We need our own analog micro servo for small model planes and boats. Right now we buy them in, the quality wanders, and our kits get blamed for it. It has to drop into the usual micro servo bay: a 23.5 x 12.5 mm cut-out, fixed from above with two 2 mm screws 28 mm apart. Nothing may hang more than 19 mm below the mounting surface or stand more than 15 mm above it, arm and screws included. It's a 9 g servo, so 9 g ready to fly, not counting spares.

It runs from the receiver at 4.8 to 6 V. At 6 V I want 0.21 N m at stall and 740 degrees a second without load. In normal flying the push rod pulls up to 0.7 kg, hooked on 10 mm from the shaft. The usual 1 to 2 ms pulse should give at least 60 degrees each side of centre. The lead ends in the standard JR-type plug: three 0.64 mm square pins at 2.54 mm pitch, supply in the middle. People do yank servos about by the lead, so plan for that. Dust and grass, yes; water, no.

Modellers all rig things differently. Pack enough choice that a 1 to 2 mm rod can hook on from any side, at odd angles, or as far as 15 mm out. We'd make about 200,000 a year, and each set has to leave the factory for $1.50 or less, bag included. How it's made and who makes it is up to you.

The designer's answer:

**What the push rod and the bay ask for**

A 0.7 kg pull is 7 N; at 10 mm it makes 0.07 N m, the steady load. Stall is three times that: 0.21 N m, or 21 N at the same point. The speed of 740 degrees/s is 123 rpm. The case must pass the cut-out with its moulding draft, and only 15 mm is free above the mounting surface for gears, bearing, arm and screw.

**Ratio: torque against speed**

A stock brushed motor of 10 x 8 x 12 mm gives 1.4 mN m at stall and 26,000 rpm at 6 V. I estimate 1.32 mN m after the losses in its drive transistors and the lead, and 78 percent efficiency through four meshes. The torque then needs 0.21 / (0.00132 x 0.78) = 204:1, while the speed allows at most 26,000 / 123 = 211:1. I take 208:1, from 48/9, 39/9, 30/10 and 24/8 teeth.

**Four stages in a 23 mm case**

With each gear on its own shaft in a row, the centres alone add up to 5.7 + 6 + 6 + 6 = 23.7 mm, longer than the cut-out. So the gears stack alternately on two shafts 6 mm apart: a fixed steel pin and the output axis. The motor stands upright at the far end, 5.7 mm from the pin. Lying down, it would need a crown or bevel stage to turn the drive; upright, every stage is a spur pair.

The potentiometer sits directly under the output and its shaft keys into the output gear, so no gear play comes between the two. The same shaft carries the second gear. The control board lies below the potentiometer, beside the motor. Under the motor it would add its 0.8 mm plus parts and solder to a depth that has only 2.1 mm to spare.

**Teeth that grow with the load**

The last mesh carries 0.21 N m / 4.5 mm = 47 N. Wheel widths therefore rise from 0.8 through 0.95 and 1.55 to 3.85 mm, and modules from 0.2 to 0.375. Giving all four wheels the last one's width would add 8.25 mm and break the 15 mm limit.

Brass gears would take a crash better. But the four large gears hold about 0.5 cm³, which is 4.3 g in brass and 0.7 g in plastic, and the whole servo may weigh 9 g. Cost points the same way: at 200,000 a year, moulded teeth need no cutting.

Unlike plastics mesh throughout: PA6 motor pinion, acetal first gear, PA6-GF30 second, PBT-GF30 third, PA6-GF30 output. The three slow gears are glass-filled because they carry the high forces. The pressure angle is 25 degrees and each root is one full round, for strength on pinions of eight to ten teeth.

The pin is a hardened 1 x 12 mm dowel. The last mesh pushes it sideways with 0.21 N m / (4.5 mm x cos 25°) = 51 N. Taken at one point on the 8.35 mm between deck and cover, that gives 88 N mm, or about 890 MPa. Soft steel would bend.

**One deck for three shafts**

The case has three PA6-GF30 mouldings. The middle one has a 0.8 mm deck that locates motor nose, potentiometer bush and gear pin, so one tool fixes their centres at the deck. The pin's bore is held within a 0.085 mm position zone and the other two within 0.095 mm, because such short teeth lose overlap quickly when the centres spread.

The top cover carries both the output bearing and the mounting tabs, so side pull at the bearing reaches the mounting screws without crossing a seam. The bearing is plain: a 4.75 mm journal in a 4.85 mm bore. A ball bearing would reduce play, but the $1.50 decides against it. The potentiometer's bush guides the lower end.

**Stops before the potentiometer's own limit**

The potentiometer turns 210 degrees. A lug on the output gear meets two stops under the cover's roof at 90 degrees each side, 15 degrees before the potentiometer runs out. At stall the lug presses with 0.21 N m / 3.8 mm = 55 N on 0.75 x 1.9 mm, or 39 MPa.

**Horns for every rig**

A cross horn 24.2 mm across is fitted; a disc of 18.4 mm and an arm reaching 18 mm come loose. All are moulded PA6, pressed on a 20-tooth, 4 mm spline and held by a 1.7 x 5 screw. They are blank, since rods vary from 1 to 2 mm and the modeller chooses the radius. At 21 N and 10 mm, a cross arm sees about 22 MPa where it meets the hub.

**Lead, board and wires**

The three-core lead leaves through a notch in the bottom cover. A tongue on the middle case squeezes its 0.9 mm cores to 0.7 mm, to keep a pull off the solder joints. An analog servo chip switches a transistor bridge rated 2.5 A or more, against 0.7 A at stall and an estimated 1.4 A for a moment on reversal. At stall its transistors may drop 0.3 V in all, and the lead takes about 0.05 V, which leaves the motor 1.4 x 5.65 / 6 = 1.32 mN m. With a bridge that leaves only 1.28 mN m, the servo would stall at 0.208 N m, about 1 percent short.

The chip alone would follow any pulse. With 60 degrees at 0.5 ms from centre, the stops come at 0.5 x 90 / 60 = 0.75 ms, and some receivers send more. So the board needs a six-pin controller ahead of the chip that passes each pulse on, but holds it between 0.9 and 2.1 ms. The model's circuit doesn't have it yet. With it, the travel ends at 60 x 0.6 / 0.5 = 72 degrees, 18 degrees short of the stops. Five inner wires are long enough to solder outside the case. No wire crosses a moving joint.

Motor, potentiometer, dowel, screws and plug are bought parts.

**Assembly and repair**

Press the pinion on the motor. Solder motor, potentiometer and lead to the board on the bench. Push motor and potentiometer into the middle case from below; the 2.4 mm pinion passes the 3.96 mm deck bore. Press in the pin from above, stack three gears, and press the output gear home on the potentiometer's shaft. Add the top cover, fold in the board and close the bottom. Four 1 x 18 screws from below clamp all three shells. Horn and horn screw follow, then the plug.

With the horn off, the same four screws open the servo to change gears. They cut their own threads in plastic, so they will stand only a few refits.

**Check against the brief**

- Bay: met. The case is 23.2 x 12.2 mm at its widest, the lower seam; the 2.1 mm holes are 28 mm apart.
- Depth and height: met, 16.9 mm below the mounting surface with the screw heads and 13.4 mm above it with the horn screw.
- Mass: missed on this estimate. The pieces come to 8.7 g, and I estimate 0.8 g more for the lead's three cores, so it comes out at 9.5 g. The board's parts, solder, inner wires and grease come on top and are still to be weighed. At least 0.5 g plus their weight must come out of the three shells and the cross horn; how thin they can go and stay stiff, with room left for the lips at the seams, has to be worked out and tested.
- Supply: 4.8 to 6 V isn't shown. Every chip on the board has to be chosen for that range, less the drop in the lead.
- Stall torque: to be tested. 0.00132 x 208 x 0.78 = 0.214 N m, which leaves only 2 percent in hand on estimated losses.
- Speed: to be tested. 26,000 / 208 = 125 rpm, or 750 degrees/s, which leaves about 1 percent for friction in the gears and for the voltage that transistors and lead lose without load. Those losses have to be worked out first. If they, or the torque test, use up the margin, the motor must be a stronger one: another ratio only trades speed for torque.
- Steady 0.7 kg at 10 mm: one third of stall; tooth and journal life to be tested.
- Travel: the mechanism gives 90 degrees each side, and the pulse limit, once fitted, about 72. The angle per pulse depends on the board's component values, which must be set so that their spread still leaves 60 degrees, and is to be tested.
- Plug: met, three 2.54 mm ways for 0.64 mm pins, supply in the middle.
- Yanked lead: to be tested.
- Dust: stepped lips at both seams, no seals; to be tested.
- Rod positions: met. The arm leaves 3 mm beyond a 15 mm hole centre, the cross serves four sides and the disc any angle.
- $1.50: not costed. Parts, moulding, assembly and bag have to be priced at 200,000 a year before release. Moulded gears, a plain bearing and an analog chip serve it; the controller that limits the pulse adds to it, and the low-loss transistors may.

The weak spots stay open. There is no clutch or current limit, so a blow on the horn or a full-speed run into a stop can strip teeth. In flight that sends a plane out of control. Both loads must be worked out, and the gears made strong enough for them, before the servo is released. The pulse limit will keep the receiver from causing such a run, but not a fault in the potentiometer or on the board. The spread of the board's components also takes some of the 18 degrees before the stops; how much is to be tested. At stall I estimate the teeth at about 0.9 of their strength, still to be tested. Only 0.58 and 0.61 mm of plastic remain between root and bore on the second and third gears' pinions. Free play at the horn should be about 2 degrees, the price of plain bores and moulded teeth. And the meshes depend on shaft centres that the tools must be corrected to hold.

**Not ready for release**

The model that follows doesn't have the lighter shells and cross horn yet, nor the pulse controller. They hold up its release, as do the open points above.

design.py (build123d, millimetres) builds the pieces and their assembly, and ends with product, the parts list, where each made piece names the folder of its shop programs. Its other words: bodies: what moves as one, the first standing still; joins: how the copies of a body hold; joints: a tree, each at 0 in the pose drawn; stops: copies that meet at the end of a range; couples: gears, screws, belts and cables; cables: drawn only; order: each copy with the way it comes from, and how far; show: about six seconds of the product at work; beside: lies by the product; yearly: how many are made in a year; spec: the ratings, loads, sizes and flows of such a product; drives: what moves each axis; tools: tool points with their payload; tolerances: datums, sizes and fits that matter, by piece. Part 1 of 2:

FILE: design.py
"""Analog 9 g micro servo with its cross horn fitted, two spare horns and two mounting screws."""

import math

from build123d import *


# Case: x across, y along, the lead at -y
CASE_W, CASE_L, CASE_R = 12, 23, 0.6  # at the upper seam
BOTTOM_H, MIDDLE_H, TOP_H, BOSS_H = 4.4, 10.2, 5.9, 4
EDGE_R, TAB_EDGE_R, FOOT_R, SEAM_BREAK = 0.3, 0.2, 0.15, 0.1
WALL, HOOD_WALL, DECK, ROOF, INNER_R = 0.85, 0.82, 0.8, 0.85, 0.25
DECK_DROP = 0.2  # the deck lies below the upper seam
DRAFT = 0.6  # degrees
PLAY = 0.12  # of lips and trapped parts, whose sizes stray by 0.1
LIP_STEP, LIP_H, LIP_PLAY = 0.4, 0.5, PLAY / 2  # stepped lips at both seams
TAB_Z, TAB_T = 1.4, 1.5  # underside above the upper seam, thickness
TAB_SPAN, TAB_ROOT_W, TAB_TIP_W, TAB_R = 32, 11, 10.6, 0.8
TAB_HOLE_D, TAB_HOLE_PITCH = 2.1, 28  # micro servo bay: cut-out 23.5 x 12.5, two 2 mm screws
BOSS_R, PIN_BOSS_R = 5.9, 3
NOTCH_W, TONGUE_BACK = 4.4, 0.25  # way out for the lead
TONGUE_T, RAMP_Y, RAMP_ANGLE = 0.85, -9.9, 18  # the floor falls toward the notch
LEAD_PINCH = 0.2  # the tongue squeezes the lead, so that a pull stays off its solder joints
SCREW_X, SCREW_Y = 4.8, 10.3
POST_R, SCREW_FREE_D, SCREW_PILOT_D, SCREW_PILOT_L = 1.2, 1.1, 0.8, 4.2
RIB_T, DIVIDER_H, MOTOR_RIB_X = 0.8, 5, 1.5
CHAMFER, SMALL_CHAMFER = 0.15, 0.08  # lead-ins

# Gear train, 208 : 1, as (module, pinion teeth, wheel teeth); gears, bores and shaft centres are precision moulded, in tools corrected to 0.02
STAGE_1, STAGE_2, STAGE_3, STAGE_4 = (0.2, 9, 48), (0.25, 9, 39), (0.3, 10, 30), (0.375, 8, 24)
PRESSURE_ANGLE = 25  # for strong roots on few teeth
# Tooth forms in modules, as (shift, addendum, depth of the flank); the shift shares the load by the strength of the two plastics
PINION_FORMS = {STAGE_1: (0.7, 0.75, 1.2), STAGE_2: (0.85, 0.7, 1.25), STAGE_3: (0.35, 0.9, 0.8), STAGE_4: (0.1, 0.95, 0.55)}
WHEEL_FORMS = {STAGE_1: (-0.7, 1.3, 0.5), STAGE_2: (-0.85, 1.3, 0.35), STAGE_3: (-0.35, 1, 0.65), STAGE_4: (-0.1, 0.9, 0.75)}
BACKLASH = 0.1  # in modules
FACE_1, FACE_2, FACE_3, FACE_4 = 0.8, 0.95, 1.55, 3.85  # wheel widths
END_FLOAT, WHEEL_GAP, STOP_GAP, PAD_H = 0.2, 0.25, 0.25, 0.15  # each gear meets its thrust face before its wheel meets anything
PINION_OVER = 0.25  # the last pinion stands above its wheel
BORE_PLAY, JOURNAL_PLAY, SOCKET_PLAY = 0.04, 0.1, 0.01  # on diameters: gears and journal run, the cover centres itself on the pin
PIN_GRIP, PUSH_GRIP, SEAT_GRIP, CRUSH = 0.01, 0.02, 0.04, 0.04  # on diameters: gear pin, horns, round seats, and where only ribs or flats bear
BORE_BAND, PIN_BAND, SEAT_BAND, JOURNAL_BAND = (-0.03, 0.035), (-0.02, 0.04), (-0.02, 0.05), (-0.04, 0.04)  # limits on the diameters that set the meshes
PIN_ZONE, SEAT_ZONE = 0.085, 0.095  # limits on the positions of the three shafts
DIMPLE_D, DIMPLE_H, GATE_RING_R, GATES = 1.3, 0.35, 2.4, 3  # the scars of the gates lie sunk
SPLINE_RECESS_D = 2.7  # likewise, in the spline's end
PINION_L, PINION_BORE = 1.5, 0.79
SOCKET_R = 0.3  # corners of the output gear's four-sided socket
WEB_T, HUB_D, CORED_D = 1.2, 3, 6.1  # the output wheel is cored from below
JOURNAL_D, SHOULDER_D = 4.75, 5.3
LUG_R, LUG_ANGLE, STOP_ANGLE = 4.75, 40, 25
TRAVEL = 90  # degrees from neutral to each stop
SPLINE_D, SPLINE_ROOT_D, SPLINE_TEETH, SPLINE_L = 4, 3.55, 20, 2.5  # 20-tooth micro servo spline
HORN_PILOT_D, HORN_PILOT_L = 1.4, 4.75
PIN_D, PIN_L, PIN_SEAT_D, PIN_TOP_L = 1, 12, 2.4, 1.1  # hardened dowel

# Horns: blank; the user drills the hole for the push rod
HORN_H, HORN_T, HORN_HUB_D, HORN_EDGE_R, HORN_ROOT_R = 3.8, 1.7, 5.9, 0.3, 0.2
HORN_GAP = 0.3  # above the boss
ARM_W, CROSS_SPAN, ARM_REACH, DISC_D = 4.9, 24.2, 18, 18.4
OUTPUT_TURN = -4.5
HORN_RECESS_D, HORN_RECESS_H, HORN_FREE_D = 3.5, 0.5, 1.9

# Motor: flatted 10 x 8 x 12 can
MOTOR_D, MOTOR_FLATS, MOTOR_L, MOTOR_CAP_L = 10, 8, 12, 1.5
MOTOR_NOSE_D, MOTOR_NOSE_L, MOTOR_TAIL_D, MOTOR_TAIL_L = 4, 0.7, 3, 0.4
MOTOR_SHAFT_D, MOTOR_SHAFT_L, MOTOR_TAG_X, MOTOR_TAG_L = 0.8, 2.4, 3.2, 0.6
KNURL_H, KNURL_W, KNURL_L, KNURL_RIDGES = 0.04, 0.08, 1.2, 8  # on the shaft's end
SHAFT_PLAY = 0.02  # inside motor and potentiometer

# Potentiometer
POT_D, POT_H, POT_BUSH_D, POT_BUSH_L = 9.5, 3.5, 4, 0.7
POT_RIB_W, POT_RIB_H, POT_ARC = 2.4, 2.6, 90  # three ribs and an arc grip it
PROP_X, PROP_Y, PROP_T, PROP_R = 3.6, -7.9, 1, 0.3  # it stands on two props of the bottom cover
POT_SHAFT_D, POT_FLAT, POT_FLAT_L, POT_ROUND_L = 1.3, 1, 2, 1.2  # the shaft's end inside the output gear
POT_COLLAR_D, POT_STEP_GAP = 1.8, 0.2  # the shaft's collar stands on the bush and carries the second gear; the flat's step stays free
POT_PEG_D, POT_PEG_Y, POT_TAG_PITCH, POT_TAG_Y, POT_TAG_L = 1.2, -3.8, 1.8, -3.2, 1.4
TAG_W, TAG_T = 1, 0.2  # solder tags

# Control board
BOARD_W, BOARD_L, BOARD_T, BOARD_R = 10.2, 12.4, 0.8, 0.5
BOARD_NOTCH_W, BOARD_NOTCH_L = 1.65, 3.05  # round the screw posts and the props
BOARD_Y, BOARD_Z = -4.15, 4.2  # middle and underside in the case
BOARD_RIB_Y, BOARD_LAP = -1.2, 0.55  # ribs that trap its edges
LEAD_PAD_Y, LEAD_PAD_PITCH, WIRE_PAD_Y = -3.3, 1.7, 4.9  # from the board's middle
MOTOR_PAD_X = 2 * POT_TAG_PITCH
LEAD_HOLE_D, WIRE_HOLE_D = 0.7, 0.6
CORE_D = 0.9  # each core of the lead
WIRE_D = 0.6  # inner wires

# Screws, as (thread, length, head diameter, head height)
CASE_SCREW = (1, 18, 2.2, 0.9)
HORN_SCREW = (1.7, 5, 3.1, 1.3)
MOUNTING_SCREW, MOUNTING_POINT = (2, 9, 4.2, 1.1), 1.8
MOUNTING_PITCH, MOUNTING_CORE_D, MOUNTING_CREST, MOUNTING_NECK = 0.8, 1.45, 0.1, 0.6

# JR servo plug: three sockets for 0.64 square pins
PLUG_L, PLUG_W, PLUG_H, PLUG_PITCH, PLUG_PIN = 14.2, 7.6, 2.6, 2.54, 0.64
PLUG_TONGUE_X, PLUG_TONGUE_W, PLUG_WINDOW_X, PLUG_WINDOW_L = 6.6, 1.6, 8.8, 2
PLUG_KEY, PLUG_KEY_X = 0.6, 4.5
CONTACT_W, CONTACT_NOTCH_X, CONTACT_NOTCH = 1.8, 9.9, 0.4
PLUG_WAY_W, PLUG_WAY_H, PLUG_NOSE, PLUG_MOUTH, PLUG_BARB_L = 1.9, 1.6, 0.8, 1.5, 0.5
CONTACT_T, CONTACT_CRIMP_X = 0.2, 2.5

# Where the loose parts lie, as (x, y) and degrees
DISC_AT, ARM_AT, ARM_TURN = (17.7, 25.9), (36.1, 24.6), 92
MOUNTING_SCREWS_AT = [((14.5, 47.4), -35), ((24.4, 51.2), -56)]
PLUG_AT, PLUG_TURN, PLUG_DIP = (42.2, 10.1), 15, 15

# The lead: a free run as (x, y, z, twist in degrees), then a right-handed coil with one point of its axis for each turn
LEAD_RUN = [(0, -16, 0.7, 0), (-1.1, -21.5, 0.6, 5), (-2, -25.8, 0.9, 20), (-0.6, -29.7, 1.3, 50), (1.8, -32, 1.4, 100)]
LEAD_COIL = [(6, -30.2), (10.6, -30.6), (15.3, -28.9), (19.3, -25.3), (21.9, -19.6), (23.3, -15.5), (24.9, -11.2), (25.5, -6), (25.1, -0.9), (24.8, 3.5), (23.6, 8.9)]
COIL_R, COIL_TURNS, COIL_STEPS = 2.2, 9.25, 8
LEAD_ON_RAMP = (0.5, -2.5)  # its straight run, from the head of the ramp

# The inner wires are long enough to be soldered outside the case; their slack lies in loops above and below the board
WIRE_BEND_R, WIRE_PITCH = 2, 0.65
POT_LOOP_AT, POT_LOOP_DROP, MOTOR_LOOP_Y = (-1.3, -4.4), 1.5, -4

# Worked out
SLOPE = math.tan(math.radians(DRAFT))
FLARE = MIDDLE_H * SLOPE
CENTRES = STAGE_4[0] * (STAGE_4[1] + STAGE_4[2]) / 2
OUTPUT_Y = (CASE_W - CASE_L) / 2
PIN_Y = OUTPUT_Y + CENTRES
MOTOR_Y = PIN_Y + STAGE_1[0] * (STAGE_1[1] + STAGE_1[2]) / 2
SCREW_PLACES = [(sx * SCREW_X, sy * SCREW_Y) for sx in (1, -1) for sy in (-1, 1)]
CASE_Z = CASE_SCREW[3]  # the servo stands on its screw heads
LOWER_SEAM_Z = CASE_Z + BOTTOM_H
UPPER_SEAM_Z = LOWER_SEAM_Z + MIDDLE_H
DECK_Z = UPPER_SEAM_Z - DECK_DROP
SEAT_Z = DECK_Z - DECK
BOSS_Z = UPPER_SEAM_Z + TOP_H + BOSS_H
GEAR_1_Z = DECK_Z + PAD_H
GEAR_2_Z = GEAR_1_Z + FACE_1 + WHEEL_GAP
GEAR_3_Z = GEAR_2_Z + FACE_2 + WHEEL_GAP
OUTPUT_Z = GEAR_3_Z + FACE_3 + WHEEL_GAP
STOP_Z = OUTPUT_Z + FACE_4 + STOP_GAP
SOCKET_Z = OUTPUT_Z + FACE_4 + PINION_OVER + END_FLOAT
LUG_H = BOSS_Z - ROOF - END_FLOAT - OUTPUT_Z - FACE_4
PIN_Z = SOCKET_Z + PIN_TOP_L - END_FLOAT - PIN_L
PINION_Z = SEAT_Z + MOTOR_SHAFT_L - PINION_L
HORN_Z = BOSS_Z + HORN_GAP
OUTPUT_H = HORN_Z + SPLINE_L - OUTPUT_Z
UP = Vector(0, 0, 1)
MIN = (Align.CENTER, Align.CENTER, Align.MIN)
MAX = (Align.CENTER, Align.CENTER, Align.MAX)


def polar(radius, degrees):
    return radius * math.cos(math.radians(degrees)), radius * math.sin(math.radians(degrees))


def level(z):
    return Plane.XY.offset(z)


def rims(part, z, radius):
    """The round edges of that radius at height z."""
    return [e for e in part.edges().filter_by(GeomType.CIRCLE) if abs(e.arc_center.Z - z) < 1e-4 and abs(e.radius - radius) < 0.02]


def outer_edges(part, z):
    """The outline of the largest flat face at height z."""
    return part.faces().filter_by(Plane.XY).filter_by_position(Axis.Z, z - 1e-4, z + 1e-4).sort_by(SortBy.AREA)[-1].outer_wire().edges()


def case_plan(z, inset=0):
    with BuildSketch(level(z)) as plan:
        RectangleRounded(CASE_W - 2 * inset, CASE_L - 2 * inset, CASE_R - inset)
    return plan.sketch


def room_plan(z, inset, post_r=POST_R, inner=None):
    """The room between the walls and the four screw posts; with inner, only the strips along the walls."""
    with BuildSketch(level(z)) as plan:
        Rectangle(CASE_W - 2 * inset, CASE_L - 2 * inset)
        with GridLocations(2 * (SCREW_X + POST_R), 2 * (SCREW_Y + POST_R), 2, 2):
            RectangleRounded(2 * (POST_R + post_r), 2 * (POST_R + post_r), post_r, mode=Mode.SUBTRACT)
        if inner:
            Rectangle(CASE_W - 2 * inner, CASE_L - 2 * inner, mode=Mode.SUBTRACT)
    return plan.sketch


def room_plans(mouth_z, floor_z, inset):
    """The two ends of a drafted room."""
    lean = abs(floor_z - mouth_z) * SLOPE
    return [room_plan(mouth_z, inset), room_plan(floor_z, inset + lean, POST_R + lean)]


def sector(z, inner, outer, start, end, y=0):
    """A piece of a ring about (0, y), between two angles."""
    middle = (start + end) / 2
    with BuildSketch(Plane((0, y, z))) as piece:
        with BuildLine():
            ThreePointArc(polar(outer, start), polar(outer, middle), polar(outer, end))
            Line(polar(outer, end), polar(inner, end))
            ThreePointArc(polar(inner, end), polar(inner, middle), polar(inner, start))
            Line(polar(inner, start), polar(outer, start))
        make_face()
    return piece.sketch


def involute_teeth(module, teeth, form, first):
    """Spur teeth whose flanks run into one full round at the root; one tooth points to the angle first."""
    shift, addendum, depth = form
    pressure = math.radians(PRESSURE_ANGLE)
    base = module * teeth / 2 * math.cos(pressure)
    tip, foot = module * (teeth / 2 + shift + addendum), module * (teeth / 2 + shift - depth)
    thickness = math.pi / 2 + 2 * shift * math.tan(pressure) - BACKLASH / 2

    def roll(radius):
        return math.acos(min(base / radius, 1))

    def half_angle(radius):
        return math.degrees(thickness / teeth + math.tan(pressure) - pressure - math.tan(roll(radius)) + roll(radius))

    start, pitch = max(base, foot), 360 / teeth
    half_gap = math.radians(pitch / 2 - half_angle(foot))
    root = foot * (math.cos(roll(foot)) - math.sin(half_gap)) / math.cos(roll(foot) + half_gap)
    flank = [start + (tip - start) * (k / 5) ** 2 for k in range(6)]
    with BuildSketch() as gear:
        with BuildLine():
            for at in (first + k * pitch for k in range(teeth)):
                for side in (-1, 1):
                    Spline([polar(r, at + side * half_angle(r)) for r in flank])
                    if foot < start:
                        Line(polar(foot, at + side * half_angle(foot)), polar(start, at + side * half_angle(start)))
                ThreePointArc(polar(tip, at - half_angle(tip)), polar(tip, at), polar(tip, at + half_angle(tip)))
                ThreePointArc(polar(foot, at + half_angle(foot)), polar(root, at + pitch / 2), polar(foot, at + pitch - half_angle(foot)))
        make_face()
    return gear.sketch


def pinion_teeth(stage, first=90):
    return involute_teeth(stage[0], stage[1], PINION_FORMS[stage], first)


def wheel_teeth(stage, toward=90):
    """A gap points toward the pinion that drives it."""
    return involute_teeth(stage[0], stage[2], WHEEL_FORMS[stage], toward + 180 / stage[2])


def spline_plan(z, grip=0):
    pitch = 360 / SPLINE_TEETH
    corners = ((SPLINE_ROOT_D, -0.4), (SPLINE_D, -0.1), (SPLINE_D, 0.1), (SPLINE_ROOT_D, 0.4))
    with BuildSketch(level(z)) as plan:
        Polygon(*[polar((d - grip) / 2, (k + share) * pitch) for k in range(SPLINE_TEETH) for d, share in corners], align=None)
    return plan.sketch


def socket_plan(z, flat=False):
    """Four sides that the potentiometer's shaft crushes along lines; further in, one of them steps up to its flat."""
    with BuildSketch(level(z)) as plan:
        RectangleRounded(POT_SHAFT_D - CRUSH, POT_SHAFT_D - CRUSH, SOCKET_R)
        if flat:
            with Locations((0, POT_FLAT - CRUSH / 2)):
                Rectangle(POT_SHAFT_D, POT_SHAFT_D, mode=Mode.SUBTRACT)
    return plan.sketch


def motor_plan(z):
    with BuildSketch(level(z)) as plan:
        Circle(MOTOR_D / 2)
        Rectangle(MOTOR_D + 1, MOTOR_FLATS, mode=Mode.INTERSECT)
    return plan.sketch


def ramp(z, above=0):
    """The floor under the lead, or a plane so far above it; the case's underside lies at z."""
    return Plane((0, RAMP_Y, z + WALL)).rotated((RAMP_ANGLE, 0, 0)).offset(above)


def lead_notch():
    """The room for lead and tongue in the bottom cover's end wall."""
    with BuildPart() as notch:
        with BuildSketch(level(BOTTOM_H + LIP_H)):
            with Locations((0, -CASE_L / 2)):
                Rectangle(NOTCH_W + 2 * BOTTOM_H * SLOPE, CASE_L + 2 * RAMP_Y + WALL)
        extrude(amount=-BOTTOM_H - LIP_H, taper=DRAFT)
        split(bisect_by=ramp(0))
    return notch.part


def board_ribs_plan(z):
    """Four ribs that reach over the board's edges: two from the side walls, two from the end wall beside the tongue."""
    side_x, end_y = BOARD_W / 2 - BOARD_LAP, BOARD_Y - BOARD_L / 2 + BOARD_LAP
    with BuildSketch(level(z)) as plan:
        with Locations((side_x, BOARD_RIB_Y)):
            Rectangle((CASE_W - WALL) / 2 - side_x, RIB_T, align=(Align.MIN, Align.CENTER))
        with Locations((NOTCH_W / 2 - PLAY, end_y)):
            Rectangle(RIB_T, (CASE_L - WALL) / 2 + end_y, align=(Align.MIN, Align.MAX))
        mirror(about=Plane.YZ)
    return plan.sketch


def make_top_cover():
    roof_z, stop_z, socket_z = TOP_H + BOSS_H - ROOF, STOP_Z - UPPER_SEAM_Z, SOCKET_Z - UPPER_SEAM_Z
    ceiling_z = TOP_H - WALL
    with BuildPart() as cover:
        # skirt and hood
        extrude(case_plan(0), TAB_Z)
        extrude(case_plan(TAB_Z), TOP_H - TAB_Z, taper=DRAFT)
        fillet(outer_edges(cover, TOP_H), EDGE_R)
        chamfer(outer_edges(cover, 0), SEAM_BREAK)
        # bosses over the output gear and the gear pin
        for y, radius in ((OUTPUT_Y, BOSS_R), (PIN_Y, PIN_BOSS_R)):
            with BuildSketch(level(ceiling_z)):
                with Locations((0, y)):
                    Circle(radius)
            extrude(amount=WALL + BOSS_H, taper=DRAFT)
        fillet(outer_edges(cover, TOP_H + BOSS_H), EDGE_R)
        # mounting tabs
        with BuildSketch(level(TAB_Z)) as tabs:
            side = [(TAB_TIP_W / 2, -TAB_SPAN / 2), (TAB_ROOT_W / 2, -SCREW_Y), (TAB_ROOT_W / 2, SCREW_Y), (TAB_TIP_W / 2, TAB_SPAN / 2)]
            Polygon(*side, *[(-x, -y) for x, y in side], align=None)
            fillet([v for v in tabs.vertices() if abs(v.Y) > CASE_L / 2], TAB_R)
        extrude(amount=TAB_T, taper=DRAFT)
        fillet([e for e in cover.edges().filter_by_position(Axis.Z, TAB_Z + TAB_T - 1e-4, TAB_Z + TAB_T + 1e-4) if abs(e.center().Y) > CASE_L / 2 + CASE_R], TAB_EDGE_R)
        with Locations(level(TAB_Z + TAB_T)), GridLocations(0, TAB_HOLE_PITCH, 1, 2):
            Hole(TAB_HOLE_D / 2)
        # gear room and the rebate for the lip
        loft(room_plans(0, ceiling_z, HOOD_WALL), ruled=True, mode=Mode.SUBTRACT)
        fillet(outer_edges(cover, ceiling_z), INNER_R)
        extrude(room_plan(0, LIP_STEP, POST_R - LIP_PLAY), LIP_H + PLAY, mode=Mode.SUBTRACT)
        for y, radius in ((OUTPUT_Y, BOSS_R), (PIN_Y, PIN_BOSS_R)):
            with BuildSketch(level(ceiling_z - INNER_R)):
                with Locations((0, y)):
                    Circle(radius - HOOD_WALL)
            extrude(amount=roof_z - ceiling_z + INNER_R, taper=DRAFT, mode=Mode.SUBTRACT)
        fillet(outer_edges(cover, roof_z), INNER_R)
        # two end stops and the socket of the gear pin
        meets = TRAVEL + LUG_ANGLE / 2
        for start in (-90 + meets, -90 - meets - STOP_ANGLE):
            extrude(sector(stop_z, SHOULDER_D / 2 + END_FLOAT, BOSS_R - WALL / 2, start, start + STOP_ANGLE, OUTPUT_Y), roof_z - stop_z)
        with Locations((0, PIN_Y, socket_z)):
            Cylinder(PIN_SEAT_D / 2, roof_z - socket_z, align=MIN)
            Cylinder((PIN_D + SOCKET_PLAY) / 2, PIN_TOP_L, align=MIN, mode=Mode.SUBTRACT)
        chamfer(rims(cover, socket_z, (PIN_D + SOCKET_PLAY) / 2), SMALL_CHAMFER)
        # output bearing and screw pilots
        with Locations((0, OUTPUT_Y, roof_z)):
            Cylinder((JOURNAL_D + JOURNAL_PLAY) / 2, ROOF, align=MIN, mode=Mode.SUBTRACT)
        chamfer(rims(cover, roof_z, (JOURNAL_D + JOURNAL_PLAY) / 2), SMALL_CHAMFER)
        with Locations(SCREW_PLACES):
            Cylinder(SCREW_PILOT_D / 2, SCREW_PILOT_L, align=MIN, mode=Mode.SUBTRACT)
        chamfer(rims(cover, 0, SCREW_PILOT_D / 2), CHAMFER)
    return cover.part


def make_middle_case():
    deck_z, seat_z, pin_z = DECK_Z - LOWER_SEAM_Z, SEAT_Z - LOWER_SEAM_Z, PIN_Z - LOWER_SEAM_Z
    with BuildPart() as case:
        extrude(case_plan(0, -FLARE), MIDDLE_H, taper=DRAFT)
        chamfer(outer_edges(case, 0), SEAM_BREAK)
        # room for motor, potentiometer and board; rebate below, lip and sunk deck above
        loft(room_plans(0, seat_z, WALL - FLARE), ruled=True, mode=Mode.SUBTRACT)
        fillet(outer_edges(case, seat_z), INNER_R)
        extrude(room_plan(0, LIP_STEP - FLARE, POST_R - LIP_PLAY), LIP_H + PLAY, mode=Mode.SUBTRACT)
        extrude(room_plan(MIDDLE_H, LIP_STEP + LIP_PLAY, POST_R + LIP_PLAY, WALL), LIP_H)
        extrude(room_plan(deck_z, WALL, POST_R + LIP_PLAY), DECK_DROP, mode=Mode.SUBTRACT)
        # tongue that closes the notch and pinches the lead
        with BuildPart():
            with BuildSketch(level(seat_z)):
                with Locations((0, -CASE_L / 2 - FLARE + TONGUE_BACK + TONGUE_T / 2)):
                    Rectangle(NOTCH_W - 2 * LIP_PLAY + 2 * seat_z * SLOPE, TONGUE_T + 2 * seat_z * SLOPE)
            extrude(amount=-seat_z - BOTTOM_H, taper=DRAFT)
            split(bisect_by=ramp(-BOTTOM_H, CORE_D - LEAD_PINCH))
        # cross wall and two ribs that hold the motor by its flats
        with BuildSketch(level(seat_z)):
            with Locations((0, MOTOR_Y - (MOTOR_FLATS + WALL) / 2)):
                Rectangle(CASE_W - WALL, WALL)
            with Locations([(side * MOTOR_RIB_X, MOTOR_Y + (MOTOR_FLATS + WALL) / 2) for side in (-1, 1)]):
                Rectangle(RIB_T, WALL)
        extrude(amount=-DIVIDER_H, taper=DRAFT)
        # three ribs and an arc that grip the potentiometer
        with BuildSketch(level(seat_z)):
            with Locations((0, OUTPUT_Y)):
                Rectangle(CASE_W - WALL, POT_RIB_W)
                Rectangle(POT_RIB_W, (CASE_W - WALL) / 2, align=(Align.CENTER, Align.MAX))
                Circle((POT_D - CRUSH) / 2, mode=Mode.SUBTRACT)
        extrude(amount=-POT_RIB_H)
        extrude(sector(seat_z, (POT_D - CRUSH) / 2, POT_D / 2 + RIB_T, 90 - POT_ARC / 2, 90 + POT_ARC / 2, OUTPUT_Y), POT_RIB_H, dir=-UP)
        with Locations((0, OUTPUT_Y, seat_z - POT_RIB_H)):
            Cone(POT_D / 2 + CHAMFER, POT_D / 2 - CHAMFER, 2 * CHAMFER, align=MIN, mode=Mode.SUBTRACT)
        # ribs for the board
        extrude(board_ribs_plan(seat_z), BOARD_Z + BOARD_T + PLAY - BOTTOM_H - seat_z, taper=DRAFT)
        # press seat of the gear pin, with the first gear's thrust pad
        with BuildSketch(level(seat_z)):
            with Locations((0, PIN_Y)):
                Circle(PIN_SEAT_D / 2)
        extrude(amount=pin_z - WALL - seat_z, taper=DRAFT)
        with Locations((0, PIN_Y, deck_z)):
            Cylinder(PIN_SEAT_D / 2, PAD_H, align=MIN)
        with Locations((0, PIN_Y, pin_z)):
            Cylinder((PIN_D - PIN_GRIP) / 2, PIN_L, align=MIN, mode=Mode.SUBTRACT)
        chamfer(rims(case, deck_z + PAD_H, (PIN_D - PIN_GRIP) / 2), CHAMFER)
        # deck bores for the motor's nose and the potentiometer's bush and peg
        for y, d in ((MOTOR_Y, MOTOR_NOSE_D - SEAT_GRIP), (OUTPUT_Y, POT_BUSH_D - SEAT_GRIP), (OUTPUT_Y + POT_PEG_Y, POT_PEG_D + PLAY)):
            with Locations((0, y, seat_z)):
                Cylinder(d / 2, DECK, align=MIN, mode=Mode.SUBTRACT)
            chamfer(rims(case, seat_z, d / 2), CHAMFER)
        with Locations(SCREW_PLACES):
            Cylinder(SCREW_FREE_D / 2, MIDDLE_H, align=MIN, mode=Mode.SUBTRACT)
        chamfer(rims(case, 0, SCREW_FREE_D / 2), SMALL_CHAMFER)
    return case.part


def make_bottom_cover():
    prop_z = SEAT_Z - POT_H - CASE_Z
    with BuildPart() as cover:
        extrude(case_plan(BOTTOM_H, -FLARE), -BOTTOM_H, taper=DRAFT)
        fillet(outer_edges(cover, 0), FOOT_R)
        # tray and lip
        loft(room_plans(BOTTOM_H, WALL, WALL - FLARE), ruled=True, mode=Mode.SUBTRACT)
        fillet(outer_edges(cover, WALL), INNER_R)
        extrude(room_plan(BOTTOM_H, LIP_STEP + LIP_PLAY - FLARE, POST_R + LIP_PLAY, WALL - FLARE), LIP_H)
        # ribs under the board and the pad under the motor
        extrude(board_ribs_plan(WALL), BOARD_Z - WALL, taper=DRAFT)
        with Locations((0, MOTOR_Y, WALL)):
            Cylinder(MOTOR_TAIL_D / 2, SEAT_Z - MOTOR_L - MOTOR_TAIL_L - PLAY - CASE_Z - WALL, align=MIN)
        # two props that take a push on the horn from the potentiometer; above the lip they stand clear of the middle case
        with BuildSketch(level(WALL)):
            with GridLocations(PROP_X + (CASE_W - WALL) / 2, 0, 2, 1), Locations((0, PROP_Y)):
                RectangleRounded((CASE_W - WALL) / 2 - PROP_X, PROP_T, PROP_R)
        extrude(amount=prop_z - WALL, taper=DRAFT)
        with BuildSketch(level(prop_z)):
            with GridLocations(CASE_W - WALL - 2 * PLAY, 0, 2, 1), Locations((0, PROP_Y)):
                Rectangle(WALL, 2 * PROP_T)
        extrude(amount=BOTTOM_H + LIP_H - prop_z, taper=DRAFT, mode=Mode.SUBTRACT)
        # notch for the lead and the tongue
        add(lead_notch(), mode=Mode.SUBTRACT)
        with Locations(SCREW_PLACES):
            Cylinder(SCREW_FREE_D / 2, BOTTOM_H, align=MIN, mode=Mode.SUBTRACT)
        chamfer(rims(cover, 0, SCREW_FREE_D / 2), SMALL_CHAMFER)
    return cover.part


def make_pinion():
    with BuildPart() as pinion:
        extrude(pinion_teeth(STAGE_1, 0), PINION_L)
        Hole(PINION_BORE / 2)
        chamfer(rims(pinion, 0, PINION_BORE / 2), SMALL_CHAMFER)
    return pinion.part


def compound_gear(wheel, face, pinion, height, shaft_d):
    """A wheel with the next stage's pinion on it, and a ring of dimples underneath."""
    with BuildPart() as gear:
        extrude(wheel, face)
        extrude(pinion, height)
        Hole((shaft_d + BORE_PLAY) / 2)
        chamfer(rims(gear, 0, (shaft_d + BORE_PLAY) / 2), SMALL_CHAMFER)
        with PolarLocations(GATE_RING_R, GATES):
            Cone(DIMPLE_D / 2, DIMPLE_D / 2 - DIMPLE_H, DIMPLE_H, align=MIN, mode=Mode.SUBTRACT)
    return gear.part


def make_first_gear():
    return compound_gear(wheel_teeth(STAGE_1), FACE_1, pinion_teeth(STAGE_2, -90), GEAR_3_Z - GEAR_1_Z, PIN_D)


def make_second_gear():
    return compound_gear(wheel_teeth(STAGE_2), FACE_2, pinion_teeth(STAGE_3), OUTPUT_Z - GEAR_2_Z, POT_SHAFT_D)


def make_third_gear():
    return compound_gear(wheel_teeth(STAGE_3, toward=-90), FACE_3, pinion_teeth(STAGE_4), SOCKET_Z - GEAR_3_Z - END_FLOAT, PIN_D)


def make_output_gear():
    spline_z = OUTPUT_H - SPLINE_L - HORN_GAP / 2
    with BuildPart() as gear:
        extrude(wheel_teeth(STAGE_4), FACE_4)
        with BuildSketch():
            Circle(CORED_D / 2)
            Circle(HUB_D / 2, mode=Mode.SUBTRACT)
        extrude(amount=FACE_4 - WEB_T, mode=Mode.SUBTRACT)
        fillet(gear.faces().filter_by(Plane.XY).group_by(Axis.Z)[1].edges(), INNER_R)
        # the hub ends short of the rim by the second gear's float
        Cylinder(HUB_D / 2, END_FLOAT, align=MIN, mode=Mode.SUBTRACT)
        # thrust shoulder, stop lug, journal and spline
        with Locations((0, 0, FACE_4)):
            Cylinder(SHOULDER_D / 2, LUG_H, align=MIN)
            Cylinder(JOURNAL_D / 2, spline_z - FACE_4, align=MIN)
        chamfer(rims(gear, spline_z, JOURNAL_D / 2), CHAMFER)
        extrude(sector(FACE_4, JOURNAL_D / 2, LUG_R, -90 - LUG_ANGLE / 2, -90 + LUG_ANGLE / 2), LUG_H)
        extrude(spline_plan(spline_z), OUTPUT_H - spline_z)
        with BuildSketch(Plane.XZ):
            with Locations((SPLINE_D / 2, OUTPUT_H)):
                RegularPolygon(CHAMFER, 4)
        revolve(axis=Axis.Z, mode=Mode.SUBTRACT)
        with Locations((0, 0, OUTPUT_H)):
            CounterBoreHole(HORN_PILOT_D / 2, SPLINE_RECESS_D / 2, DIMPLE_H, HORN_PILOT_L)
        chamfer(rims(gear, OUTPUT_H - DIMPLE_H, HORN_PILOT_D / 2), SMALL_CHAMFER)
        # socket for the potentiometer's flatted shaft, whose end stops the press and so sets the second gear's float
        extrude(socket_plan(0), POT_ROUND_L + POT_STEP_GAP, mode=Mode.SUBTRACT)
        extrude(socket_plan(0, flat=True), POT_ROUND_L + POT_FLAT_L, mode=Mode.SUBTRACT)
        chamfer(gear.faces().filter_by(Plane.XY).group_by(Axis.Z)[1][0].inner_wires()[0].edges(), CHAMFER)
    return gear.part


def horn(plate, root_r=HORN_ROOT_R):
    """A plate with the splined hub on it; the outer face lies at z = 0."""
    with BuildPart() as part:
        extrude(plate, HORN_T)
        fillet(outer_edges(part, HORN_T), HORN_EDGE_R)
        for reach in (HORN_H - HORN_T / 2, -HORN_T / 2):
            with BuildSketch(level(HORN_T / 2)):
                Circle(HORN_HUB_D / 2)
            extrude(amount=reach, taper=DRAFT)
        fillet([*outer_edges(part, 0), *outer_edges(part, HORN_H)], HORN_EDGE_R)
        if root_r:
            fillet(rims(part, HORN_T, HORN_HUB_D / 2), root_r)
        extrude(spline_plan(HORN_H, PUSH_GRIP), -SPLINE_L, mode=Mode.SUBTRACT)
        with Locations((0, 0, HORN_H)):
            Cone(SPLINE_ROOT_D / 2, SPLINE_D / 2 + CHAMFER, 2 * CHAMFER, align=MAX, mode=Mode.SUBTRACT)
        with Locations(Plane.YX):
            CounterBoreHole(HORN_FREE_D / 2, HORN_RECESS_D / 2, HORN_RECESS_H)
    return part.part


def make_cross_horn():
    with BuildSketch() as plate:
        SlotOverall(CROSS_SPAN, ARM_W)
        SlotOverall(CROSS_SPAN, ARM_W, rotation=90)
        fillet([v for v in plate.vertices() if abs(v.X) + abs(v.Y) < ARM_W + 0.1], HORN_EDGE_R)
    return horn(plate.sketch)


def make_disc_horn():
    with BuildSketch() as plate:
        Circle(DISC_D / 2)
    return horn(plate.sketch)


def make_arm_horn():
    with BuildSketch() as plate:
        SlotCenterPoint(((ARM_REACH - ARM_W / 2) / 2, 0), (0, 0), ARM_W)
    return horn(plate.sketch, root_r=0)


def make_control_board():
    with BuildPart() as board:
        with BuildSketch() as outline:
            Rectangle(BOARD_W, BOARD_L)
            with Locations([(side * BOARD_W / 2, -BOARD_L / 2) for side in (-1, 1)]):
                Rectangle(2 * BOARD_NOTCH_W, 2 * BOARD_NOTCH_L, mode=Mode.SUBTRACT)
            fillet(outline.vertices(), BOARD_R)
            with Locations((0, LEAD_PAD_Y)), GridLocations(LEAD_PAD_PITCH, 0, 3, 1):
                Circle(LEAD_HOLE_D / 2, mode=Mode.SUBTRACT)
            with Locations((0, WIRE_PAD_Y)), GridLocations(POT_TAG_PITCH, 0, 5, 1):
                Circle(WIRE_HOLE_D / 2, mode=Mode.SUBTRACT)
        extrude(amount=BOARD_T)
    return board.part


def make_motor_can():
    with BuildPart() as can:
        extrude(motor_plan(0), MOTOR_CAP_L - MOTOR_L)
        fillet(outer_edges(can, 0), EDGE_R)
        Cylinder(MOTOR_NOSE_D / 2, MOTOR_NOSE_L, align=MIN)
        chamfer(rims(can, MOTOR_NOSE_L, MOTOR_NOSE_D / 2), CHAMFER)
        Hole((MOTOR_SHAFT_D + SHAFT_PLAY) / 2)
    return can.part


def make_motor_end_cap():
    with BuildPart() as cap:
        extrude(motor_plan(0), MOTOR_CAP_L)
        Cylinder(MOTOR_TAIL_D / 2, MOTOR_TAIL_L, align=MAX)
        with GridLocations(2 * MOTOR_TAG_X, 0, 2, 1):
            Box(TAG_W, TAG_T, MOTOR_TAG_L, align=MAX)
        Cylinder((MOTOR_SHAFT_D + SHAFT_PLAY) / 2, MOTOR_CAP_L, align=MIN, mode=Mode.SUBTRACT)
    return cap.part


def make_motor_shaft():
    with BuildPart() as shaft:
        with Locations((0, 0, MOTOR_SHAFT_L)):
            Cylinder(MOTOR_SHAFT_D / 2, MOTOR_SHAFT_L + MOTOR_L - SHAFT_PLAY, align=MAX)
        chamfer(shaft.edges().filter_by(GeomType.CIRCLE), MOTOR_SHAFT_D / 8)
        with Locations((0, 0, MOTOR_SHAFT_L - PINION_L / 2)), PolarLocations(MOTOR_SHAFT_D / 2, KNURL_RIDGES):
            Box(2 * KNURL_H, KNURL_W, KNURL_L)
    return shaft.part


def make_potentiometer_body():
    with BuildPart() as body:
        Cylinder(POT_D / 2, POT_H, align=MAX)
        chamfer(rims(body, 0, POT_D / 2), EDGE_R)
        Cylinder(POT_BUSH_D / 2, POT_BUSH_L, align=MIN)
        chamfer(rims(body, POT_BUSH_L, POT_BUSH_D / 2), CHAMFER)
        with Locations((0, POT_PEG_Y)):
            Cylinder(POT_PEG_D / 2, POT_BUSH_L, align=MIN)
        chamfer(rims(body, POT_BUSH_L, POT_PEG_D / 2), CHAMFER)
        with Locations((0, POT_TAG_Y, -POT_H)), GridLocations(POT_TAG_PITCH, 0, 3, 1):
            Box(TAG_W, TAG_T, POT_TAG_L, align=MAX)
        Hole((POT_SHAFT_D + SHAFT_PLAY) / 2)
    return body.part


def make_potentiometer_shaft():
    flat_z = OUTPUT_Z + POT_ROUND_L - SEAT_Z
    with BuildPart() as shaft:
        with Locations((0, 0, -POT_H - SHAFT_PLAY)):
            Cylinder(POT_SHAFT_D / 2, SHAFT_PLAY + POT_H + flat_z + POT_FLAT_L, align=MIN)
            Cylinder(POT_SHAFT_D, 2 * TAG_T, align=MAX)  # riveted end piece
        with Locations((0, 0, POT_BUSH_L)):
            Cylinder(POT_COLLAR_D / 2, GEAR_2_Z - SEAT_Z - POT_BUSH_L, align=MIN)
        chamfer(outer_edges(shaft, flat_z + POT_FLAT_L), CHAMFER)
        with Locations((0, POT_FLAT, flat_z)):
            Box(POT_SHAFT_D, POT_SHAFT_D, POT_FLAT_L, align=MIN, mode=Mode.SUBTRACT)
    return shaft.part


def make_gear_pin():
    with BuildPart() as pin:
        Cylinder(PIN_D / 2, PIN_L, align=MIN)
        chamfer(pin.edges().filter_by(GeomType.CIRCLE), PIN_D / 10)
    return pin.part


def tapping_screw(d, length, head_d, head_h, rim, point):
    """Domed head with a cross recess on z = 0; the shank ends in a cone of that length."""
    crown = d * 0.3
    with BuildPart() as screw:
        with BuildSketch(Plane.XZ):
            with BuildLine():
                Polyline((crown, head_h), (0, head_h), (0, -length), (max(d / 2 - point / 2, d / 12), -length), (d / 2, point - length), (d / 2, 0), (head_d / 2, 0), (head_d / 2, rim))
                SagittaArc((head_d / 2, rim), (crown, head_h), (rim - head_h) / 5)
            make_face()
        revolve(axis=Axis.Z)
        for plane in (Plane.XZ, Plane.YZ):
            with BuildSketch(plane):
                Polygon((-d / 6, head_h / 6), (d / 6, head_h / 6), (d * 0.6, head_h), (-d * 0.6, head_h), align=None)
            extrude(amount=d / 8, both=True, mode=Mode.SUBTRACT)
    return screw.part


def make_case_screw():  # its thread is drawn as a plain shank
    return tapping_screw(*CASE_SCREW, rim=0.7, point=0.3)


def make_horn_screw():  # its thread is drawn as a plain shank
    return tapping_screw(*HORN_SCREW, rim=0.7, point=0.5)


def make_mounting_screw():
    d, length, _, _ = MOUNTING_SCREW
    start, mouth, depth = -MOUNTING_NECK - MOUNTING_PITCH, (MOUNTING_PITCH - MOUNTING_CREST) / 2, (d - MOUNTING_CORE_D) / 2
    floor = mouth - depth * math.tan(math.radians(30))
    # one turn of the coarse thread's groove
    with BuildPart() as groove:
        with BuildSketch(Plane.XZ):
            with Locations((d / 2, start)):
                Polygon((-depth, -floor), (0, -mouth), (depth, -mouth), (depth, mouth), (0, mouth), (-depth, floor), align=None)
        sweep(path=Edge.make_helix(MOUNTING_PITCH, MOUNTING_PITCH, d / 2, (0, 0, start)), is_frenet=True)
    with BuildPart() as screw:
        add(tapping_screw(*MOUNTING_SCREW, rim=0.25, point=MOUNTING_POINT))
        for turn in range(int((length - MOUNTING_NECK) / MOUNTING_PITCH)):
            with Locations((0, 0, -turn * MOUNTING_PITCH)):
                add(groove.part, rotation=(0, 0, 45), mode=Mode.SUBTRACT)
    return screw.part


def make_plug_housing():
    """The lead enters at x = 0; the underside lies at z = 0."""
    skin = (PLUG_H - PLUG_WAY_H) / 2
    with BuildPart() as housing:
        Box(PLUG_L, PLUG_W, PLUG_H, align=(Align.MIN, Align.CENTER, Align.MIN))
        fillet(housing.edges().filter_by(Axis.Z), EDGE_R)
        # two bevels key the plug
        with BuildSketch(Plane.YZ.offset(PLUG_KEY_X)):
            with GridLocations(PLUG_W, 0, 2, 1):
                RegularPolygon(PLUG_KEY, 4)
        extrude(amount=PLUG_L, mode=Mode.SUBTRACT)
        # ways for the contacts and the pins
        with BuildSketch(Plane.YZ):
            with Locations((0, PLUG_H / 2)), GridLocations(PLUG_PITCH, 0, 3, 1):
                Rectangle(PLUG_WAY_W, PLUG_WAY_H)
        extrude(amount=PLUG_L - PLUG_NOSE, mode=Mode.SUBTRACT)
        with BuildSketch(Plane.YZ.offset(PLUG_L)):
            with Locations((0, PLUG_H / 2)), GridLocations(PLUG_PITCH, 0, 3, 1):
                Rectangle(PLUG_MOUTH, PLUG_MOUTH)
        extrude(amount=-PLUG_NOSE, taper=20, mode=Mode.SUBTRACT)
        # window, and three latch tongues between slits
        with Locations((PLUG_WINDOW_X + PLUG_WINDOW_L / 2, 0, PLUG_H)):
            Box(PLUG_WINDOW_L, PLUG_W, skin, align=MAX, mode=Mode.SUBTRACT)
        with Locations(((PLUG_TONGUE_X + PLUG_WINDOW_X) / 2, 0, PLUG_H)), GridLocations(0, PLUG_PITCH, 1, 4):
            Box(PLUG_WINDOW_X - PLUG_TONGUE_X, PLUG_PITCH - PLUG_TONGUE_W, skin, align=MAX, mode=Mode.SUBTRACT)
        with BuildSketch(Plane.XZ):
            Polygon((PLUG_TONGUE_X, PLUG_H), (PLUG_WINDOW_X, PLUG_H - skin / 2), (PLUG_WINDOW_X, PLUG_H), align=None)
        extrude(amount=PLUG_W / 2, both=True, mode=Mode.SUBTRACT)
        with Locations((PLUG_WINDOW_X - PLUG_BARB_L / 2, 0, PLUG_H - skin)), GridLocations(0, PLUG_PITCH, 1, 3):
            Box(PLUG_BARB_L, PLUG_TONGUE_W, CONTACT_T, align=MAX)
    return housing.part


def make_plug_contact():
    """A socket box with its crimp barrel, about the x axis."""
    box_l = PLUG_L - PLUG_NOSE - PLUG_WINDOW_X
    with BuildPart() as contact:
        with BuildSketch(Plane.YZ.offset(PLUG_WINDOW_X)):
            RectangleRounded(CONTACT_W, PLUG_WAY_H, CONTACT_T)
            Rectangle(PLUG_PIN, PLUG_PIN, mode=Mode.SUBTRACT)
        extrude(amount=box_l)
        with Locations((CONTACT_NOTCH_X, 0, PLUG_WAY_H / 2)), GridLocations(0, CONTACT_W, 1, 2):
            Box(CONTACT_NOTCH, 2 * CONTACT_NOTCH, CONTACT_NOTCH, align=MAX, mode=Mode.SUBTRACT)
        with BuildSketch(Plane.YZ.offset(CONTACT_CRIMP_X)):
            Circle(CORE_D / 2 + CONTACT_T / 2)
        extrude(amount=PLUG_WINDOW_X - CONTACT_CRIMP_X)
    return contact.part


def plug_place():
    """The plug rests on the lower edge of its nose."""
    return Pos(*PLUG_AT) * Rot(0, 0, PLUG_TURN) * Rot(0, PLUG_DIP, 0) * Pos(-PLUG_L, 0, 0)


def lying_screw(at, turn):
    """A mounting screw lies on the rim of its head and the end of its thread."""
    d, length, head_d, _ = MOUNTING_SCREW
    dip = math.atan((head_d - d) / 2 / (length - MOUNTING_POINT))
    return Pos(*at, head_d / 2 * math.cos(dip)) * Rot(0, 0, turn) * Rot(0, math.degrees(dip) - 90, 0)


def turned(*stages):
    """The angle of the shaft that lies so many stages before the output."""
    return (0, 0, OUTPUT_TURN * math.prod(-wheel / pinion for _, pinion, wheel in stages))


def station(point, heading):
    return ["case", [round(v, 3) for v in Vector(point)], [round(v, 3) for v in Vector(heading).normalized()]]


def coil_point(turn, side):
    """The middle of a core after so many turns; side is -1 for black, 0 for red, 1 for white."""
    axis = [Vector(x, y, COIL_R + CORE_D * 0.6) for x, y in LEAD_COIL]
    k = max(int(turn), 0)
    ways = [(axis[min(i + 1, len(axis) - 1)] - axis[max(i - 1, 0)]).normalized() for i in (k, k + 1)]
    along = (ways[0] + (ways[1] - ways[0]) * (turn - k)).normalized()
    pitch, left = axis[k + 1] - axis[k], UP.cross(along)
    across, high = polar(1, 360 * turn - 90)
    out = left * across + UP * high
    heading = (pitch + along.cross(out) * math.tau * COIL_R).normalized()
    return axis[k] + pitch * (turn - k) + out * (COIL_R - abs(side) * CORE_D / 10) + out.cross(heading) * side * CORE_D


def lead_core(side):
    """From its hole in the board, under the tongue, through the coil and into its contact."""
    pad_y, board_z = BOARD_Y + LEAD_PAD_Y, CASE_Z + BOARD_Z
    slope = ramp(CASE_Z, CORE_D / 2)
    way = [station((side * LEAD_PAD_PITCH, pad_y, z), -UP) for z in (board_z + BOARD_T, board_z)]
    way += [station(slope.from_local_coords((side * CORE_D, y)), -slope.y_dir) for y in LEAD_ON_RAMP]
    run = [slope.from_local_coords((0, LEAD_ON_RAMP[1])), *(Vector(p[:3]) for p in LEAD_RUN), coil_point(0, 0)]
    for before, here, after, (*_, twist) in zip(run, run[1:], run[2:], LEAD_RUN):
        heading = (after - before).normalized()
        level_share, down_share = polar(side * CORE_D, twist)
        way.append(station(here + UP.cross(heading) * level_share - UP * down_share, heading))
    for turn in (k / COIL_STEPS for k in range(int(COIL_TURNS * COIL_STEPS) + 1)):
        way.append(station(coil_point(turn, side), coil_point(turn + 0.01, side) - coil_point(turn - 0.01, side)))
    mouth, crimp = ((plug_place() * Pos(x, side * PLUG_PITCH, PLUG_H / 2)).position for x in (0, CONTACT_CRIMP_X))
    return [*way, station(mouth, crimp - mouth), station(crimp, crimp - mouth)]


def potentiometer_wire(side):
    """From its tag through one falling turn, beside its neighbours, and down into its hole in the board."""
    radius = WIRE_BEND_R + (side + 1) * WIRE_PITCH
    tag = Vector(side * POT_TAG_PITCH, OUTPUT_Y + POT_TAG_Y + TAG_T / 2, SEAT_Z - POT_H - POT_TAG_L + WIRE_D / 2)
    above = Vector(tag.X, BOARD_Y + WIRE_PAD_Y, tag.Z - POT_LOOP_DROP)
    centre, fall = Vector(*POT_LOOP_AT, tag.Z), UP * POT_LOOP_DROP
    turn = [(centre + Vector(polar(radius, at)) - fall * at / 360, Vector(polar(math.tau * radius, at + 90)) - fall) for at in range(0, 361, 45)]
    lead = Vector(0, radius / 3)
    onward = (above - turn[-1][0] - lead).normalized()
    return [
        station(tag, turn[0][0] - lead - tag),
        *[station(point, heading) for point, heading in turn],
        station(above - onward * WIRE_BEND_R, onward),
        station(above - UP * WIRE_BEND_R, -UP),
        station((above.X, above.Y, CASE_Z + BOARD_Z), -UP),
    ]


def motor_wire(side):
    """From its hole in the board through a hairpin over the floor, and back to its tag."""
    pad_y, board_z, tag_z = BOARD_Y + WIRE_PAD_Y, CASE_Z + BOARD_Z, SEAT_Z - MOTOR_L - MOTOR_TAG_L + WIRE_D / 2
    inner, high = WIRE_PITCH / 2, board_z - WIRE_BEND_R
    tag = Vector(side * MOTOR_TAG_X, MOTOR_Y - TAG_T / 2, tag_z)
    return [
        *[station((side * MOTOR_PAD_X, pad_y, z), -UP) for z in (board_z + BOARD_T, board_z)],
        station((side * MOTOR_PAD_X, pad_y - WIRE_BEND_R, high), (0, -1, 0)),
        station((side * (inner + 2 * WIRE_BEND_R), MOTOR_LOOP_Y, high), (0, -1, 0)),
        station((side * (inner + WIRE_BEND_R), MOTOR_LOOP_Y - WIRE_BEND_R, (high + tag_z) / 2), (-side * WIRE_BEND_R, 0, (tag_z - high) / 2)),
        *[station((side * inner, y, tag_z), (0, 1, 0)) for y in (MOTOR_LOOP_Y, pad_y - WIRE_BEND_R)],
        station(tag, tag - Vector(0, pad_y, tag_z)),
    ]

if __name__ == "__main__":
    case_screw, mounting_screw, contact = make_case_screw(), make_mounting_screw(), make_plug_contact()
    assembly = Compound(children=[
        Location((0, 0, LOWER_SEAM_Z)) * make_middle_case(),  # Middle case-1
        Location((0, 0, UPPER_SEAM_Z)) * make_top_cover(),  # Top cover-1
        Location((0, 0, CASE_Z)) * make_bottom_cover(),  # Bottom cover-1
        *[Location((x, y, CASE_Z), (180, 0, 0)) * case_screw for x, y in SCREW_PLACES],  # Case screw
        Location((0, MOTOR_Y, SEAT_Z)) * make_motor_can(),  # Motor can-1
        Location((0, MOTOR_Y, SEAT_Z - MOTOR_L)) * make_motor_end_cap(),  # Motor end cap-1
        Location((0, MOTOR_Y, SEAT_Z)) * make_motor_shaft(),  # Motor shaft-1
        Location((0, MOTOR_Y, PINION_Z), turned(STAGE_4, STAGE_3, STAGE_2, STAGE_1)) * Rot(0, 0, -90) * make_pinion(),  # Pinion-1
        Location((0, OUTPUT_Y, SEAT_Z)) * make_potentiometer_body(),  # Potentiometer body-1
        Location((0, OUTPUT_Y, SEAT_Z), turned()) * make_potentiometer_shaft(),  # Potentiometer shaft-1
        Location((0, PIN_Y, PIN_Z)) * make_gear_pin(),  # Gear pin-1
        Location((0, PIN_Y, GEAR_1_Z), turned(STAGE_4, STAGE_3, STAGE_2)) * make_first_gear(),  # First gear-1
        Location((0, OUTPUT_Y, GEAR_2_Z), turned(STAGE_4, STAGE_3)) * make_second_gear(),  # Second gear-1
        Location((0, PIN_Y, GEAR_3_Z), turned(STAGE_4)) * make_third_gear(),  # Third gear-1
        Location((0, OUTPUT_Y, OUTPUT_Z), turned()) * make_output_gear(),  # Output gear-1
        Location((0, BOARD_Y, CASE_Z + BOARD_Z)) * make_control_board(),  # Control board-1
        Location((0, OUTPUT_Y, HORN_Z + HORN_H), turned()) * Rot(180, 0, 0) * make_cross_horn(),  # Cross horn-1
        Location((0, OUTPUT_Y, HORN_Z + HORN_H - HORN_RECESS_H)) * make_horn_screw(),  # Horn screw-1
        plug_place() * make_plug_housing(),  # Plug housing-1
        *[plug_place() * Pos(0, k * PLUG_PITCH, PLUG_H / 2) * contact for k in (-1, 0, 1)],  # Plug contact
        Location((*DISC_AT, 0)) * make_disc_horn(),  # Disc horn-1
        Location((*ARM_AT, 0), (0, 0, ARM_TURN)) * make_arm_horn(),  # Arm horn-1
        *[lying_screw(at, turn) * mounting_screw for at, turn in MOUNTING_SCREWS_AT],  # Mounting screw
    ])

MOTOR = "brushed DC micro motor 10 x 8 x 12 with ring varistor, knurled shaft 0.8, 6 V, 26000 rpm, stall 1.4 mN m at 0.75 A"
POT = "servo potentiometer 9.5 mm, 5k linear, 210 deg, hardened flatted shaft 1.3 with collar"
PLUG = "JR servo plug, 3 crimp sockets, 2.54 pitch, 6 V, 3 A"
STALL_TORQUE, SPEED = 0.21, 740  # N m and degrees a second without load, both at 6 V
ROD_R = 10  # where a push rod takes hold of the cross horn
STOPS = [-TRAVEL - OUTPUT_TURN, TRAVEL - OUTPUT_TURN]
CASE = {"material": "PA6-GF30", "finish": "#3a3a3c plastic"}


def bought_screw(kind, size, grams, pitch=None):
    """With a pitch, its plain shank cuts a thread into the plastic round it."""
    screw = {"bought": f"{kind} tapping screw {size[0]} x {size[1]}, cross recess", "material": "steel, nickel plated", "finish": "nickel", "grams": grams}
    if pitch:
        screw["threads"] = [{"male": True, "d": size[0], "pitch": -pitch, "from": [0, 0, 0], "to": [0, 0, -size[1]]}]
    return screw


def gear_axis(name, y, z):
    return {"name": name, "type": "hinge", "on": "case", "moves": name, "at": [0, y, z], "axis": [0, 0, 1]}


def mesh(follows, drive, stage, between):
    return {"follows": follows, "drive": drive, "ratio": -stage[2] / stage[1], "between": between}


def fit(y, z, d, band, **more):
    """A round face about (0, y) that is held closer than moulding's general tolerance."""
    return {"at": [0, y + d / 2, z], "d": d, "size": list(band), **more}


product = {
    "name": "Analog micro servo, 9 g",
    "yearly": 200000,
    "pieces": {
        "Middle case": {"folder": "middle_case", **CASE},
        "Top cover": {"folder": "top_cover", **CASE},
        "Bottom cover": {"folder": "bottom_cover", **CASE},
        # Unlike plastics mesh, and the three slow gears are glass-filled. Teeth, pins and journal run in grease, which isn't drawn
        "Pinion": {"folder": "pinion", "material": "PA6", "finish": "white plastic"},
        "First gear": {"folder": "first_gear", "material": "acetal (POM)", "finish": "white plastic"},
        "Second gear": {"folder": "second_gear", "material": "PA6-GF30", "finish": "white plastic"},
        "Third gear": {"folder": "third_gear", "material": "PBT-GF30", "finish": "white plastic"},
        "Output gear": {"folder": "output_gear", "material": "PA6-GF30", "finish": "white plastic"},
        "Cross horn": {"folder": "cross_horn", "material": "PA6", "finish": "white plastic"},
        "Disc horn": {"folder": "disc_horn", "material": "PA6", "finish": "white plastic"},
        "Arm horn": {"folder": "arm_horn", "material": "PA6", "finish": "white plastic"},
        "Control board": {"folder": "control_board", "material": "FR4", "finish": "green plastic"},
        "Motor can": {"bought": MOTOR, "material": "steel, nickel plated", "finish": "nickel", "grams": 2.6},
        "Motor end cap": {"bought": MOTOR, "material": "PA6", "finish": "black plastic", "grams": 0.2},
        "Motor shaft": {"bought": MOTOR, "material": "stainless steel", "finish": "steel", "grams": 0.05},
        "Potentiometer body": {"bought": POT, "material": "bakelite", "finish": "black plastic", "grams": 0.45},
        "Potentiometer shaft": {"bought": POT, "material": "stainless steel 420", "finish": "steel", "grams": 0.13},
        "Gear pin": {"bought": f"hardened dowel pin {PIN_D} m6 x {PIN_L}, 60 HRC", "material": "bearing steel 100Cr6", "finish": "steel", "grams": 0.07},
        "Case screw": bought_screw("pan head", CASE_SCREW, 0.13, pitch=0.35),
        "Horn screw": bought_screw("pan head", HORN_SCREW, 0.11, pitch=0.6),
        "Mounting screw": bought_screw("truss head", MOUNTING_SCREW, 0.23),
        "Plug housing": {"bought": PLUG, "material": "PBT", "finish": "black plastic", "grams": 0.2},
        "Plug contact": {"bought": PLUG, "material": "phosphor bronze, gold plated", "finish": "gold", "grams": 0.05},
    },
    "tolerances": {
        "Middle case": {"features": [
            fit(PIN_Y, SEAT_Z - LOWER_SEAM_Z, PIN_D - PIN_GRIP, PIN_BAND, position=PIN_ZONE),
            fit(OUTPUT_Y, DECK_Z - DECK / 2 - LOWER_SEAM_Z, POT_BUSH_D - SEAT_GRIP, SEAT_BAND, position=SEAT_ZONE),
            fit(MOTOR_Y, DECK_Z - DECK / 2 - LOWER_SEAM_Z, MOTOR_NOSE_D - SEAT_GRIP, SEAT_BAND, position=SEAT_ZONE),
        ]},
        "Top cover": {"features": [
            fit(PIN_Y, SOCKET_Z + PIN_TOP_L / 2 - UPPER_SEAM_Z, PIN_D + SOCKET_PLAY, PIN_BAND),
            fit(OUTPUT_Y, TOP_H + BOSS_H - ROOF / 2, JOURNAL_D + JOURNAL_PLAY, JOURNAL_BAND),
        ]},
        "Pinion": {"features": [fit(0, PINION_L / 2, PINION_BORE, BORE_BAND)]},
        "First gear": {"features": [fit(0, FACE_1, PIN_D + BORE_PLAY, BORE_BAND)]},
        "Second gear": {"features": [fit(0, FACE_2, POT_SHAFT_D + BORE_PLAY, BORE_BAND)]},
        "Third gear": {"features": [fit(0, FACE_3, PIN_D + BORE_PLAY, BORE_BAND)]},
        "Output gear": {"features": [fit(0, BOSS_Z - ROOF / 2 - OUTPUT_Z, JOURNAL_D, JOURNAL_BAND)]},
    },
    "bodies": {
        "case": ["Middle case-1"],
        "output": ["Output gear-1", "Potentiometer shaft-1", "Cross horn-1", "Horn screw-1"],
        "third gear": ["Third gear-1"],
        "second gear": ["Second gear-1"],
        "first gear": ["First gear-1"],
        "rotor": ["Motor shaft-1", "Pinion-1"],
    },
    "joins": [
        ["Pinion-1", "Motor shaft-1", "press"],  # on the knurl
        ["Motor can-1", "Middle case-1", "press"],  # lightly; its flats take the torque, and the bottom cover traps it
        ["Potentiometer body-1", "Middle case-1", "press"],  # lightly; its peg clocks it, and the props hold it against the deck
        ["Gear pin-1", "Middle case-1", "press"],  # down to the floor of its seat
        ["Output gear-1", "Potentiometer shaft-1", "press"],  # keyed by the flat, and home on the shaft's end
        ["Cross horn-1", "Output gear-1", "press"],  # by thumb, on the spline
    ],
    "joints": [
        {**gear_axis("output", OUTPUT_Y, BOSS_Z - ROOF / 2), "range": STOPS},  # from stop to stop; the pulse commands less
        gear_axis("third gear", PIN_Y, GEAR_3_Z + FACE_3),
        gear_axis("second gear", OUTPUT_Y, GEAR_2_Z + FACE_2),  # it spins on the potentiometer's shaft, not in the case
        gear_axis("first gear", PIN_Y, GEAR_1_Z + FACE_1),
        gear_axis("rotor", MOTOR_Y, SEAT_Z),
    ],
    "stops": [{"joint": "output", "at": at, "between": ["Output gear-1", "Top cover-1"]} for at in STOPS],
    "couples": [
        mesh("third gear", "output", STAGE_4, ["Third gear-1", "Output gear-1"]),
        mesh("second gear", "third gear", STAGE_3, ["Second gear-1", "Third gear-1"]),
        mesh("first gear", "second gear", STAGE_2, ["First gear-1", "Second gear-1"]),
        mesh("rotor", "first gear", STAGE_1, ["Pinion-1", "First gear-1"]),
    ],
    "drives": [{"joint": "output", "by": ["Motor can-1", "Motor shaft-1"], "rated": STALL_TORQUE / 3, "peak": STALL_TORQUE, "speed": SPEED, "brake": False}],
    "tools": [{"on": "Cross horn-1", "at": [polar(ROD_R, OUTPUT_TURN)[0], OUTPUT_Y + polar(ROD_R, OUTPUT_TURN)[1], HORN_Z + HORN_H], "payload_kg": 0.7}],  # the rod's working pull of 7 N
    "beside": ["Disc horn-1", "Arm horn-1", "Mounting screw-1", "Mounting screw-2"],
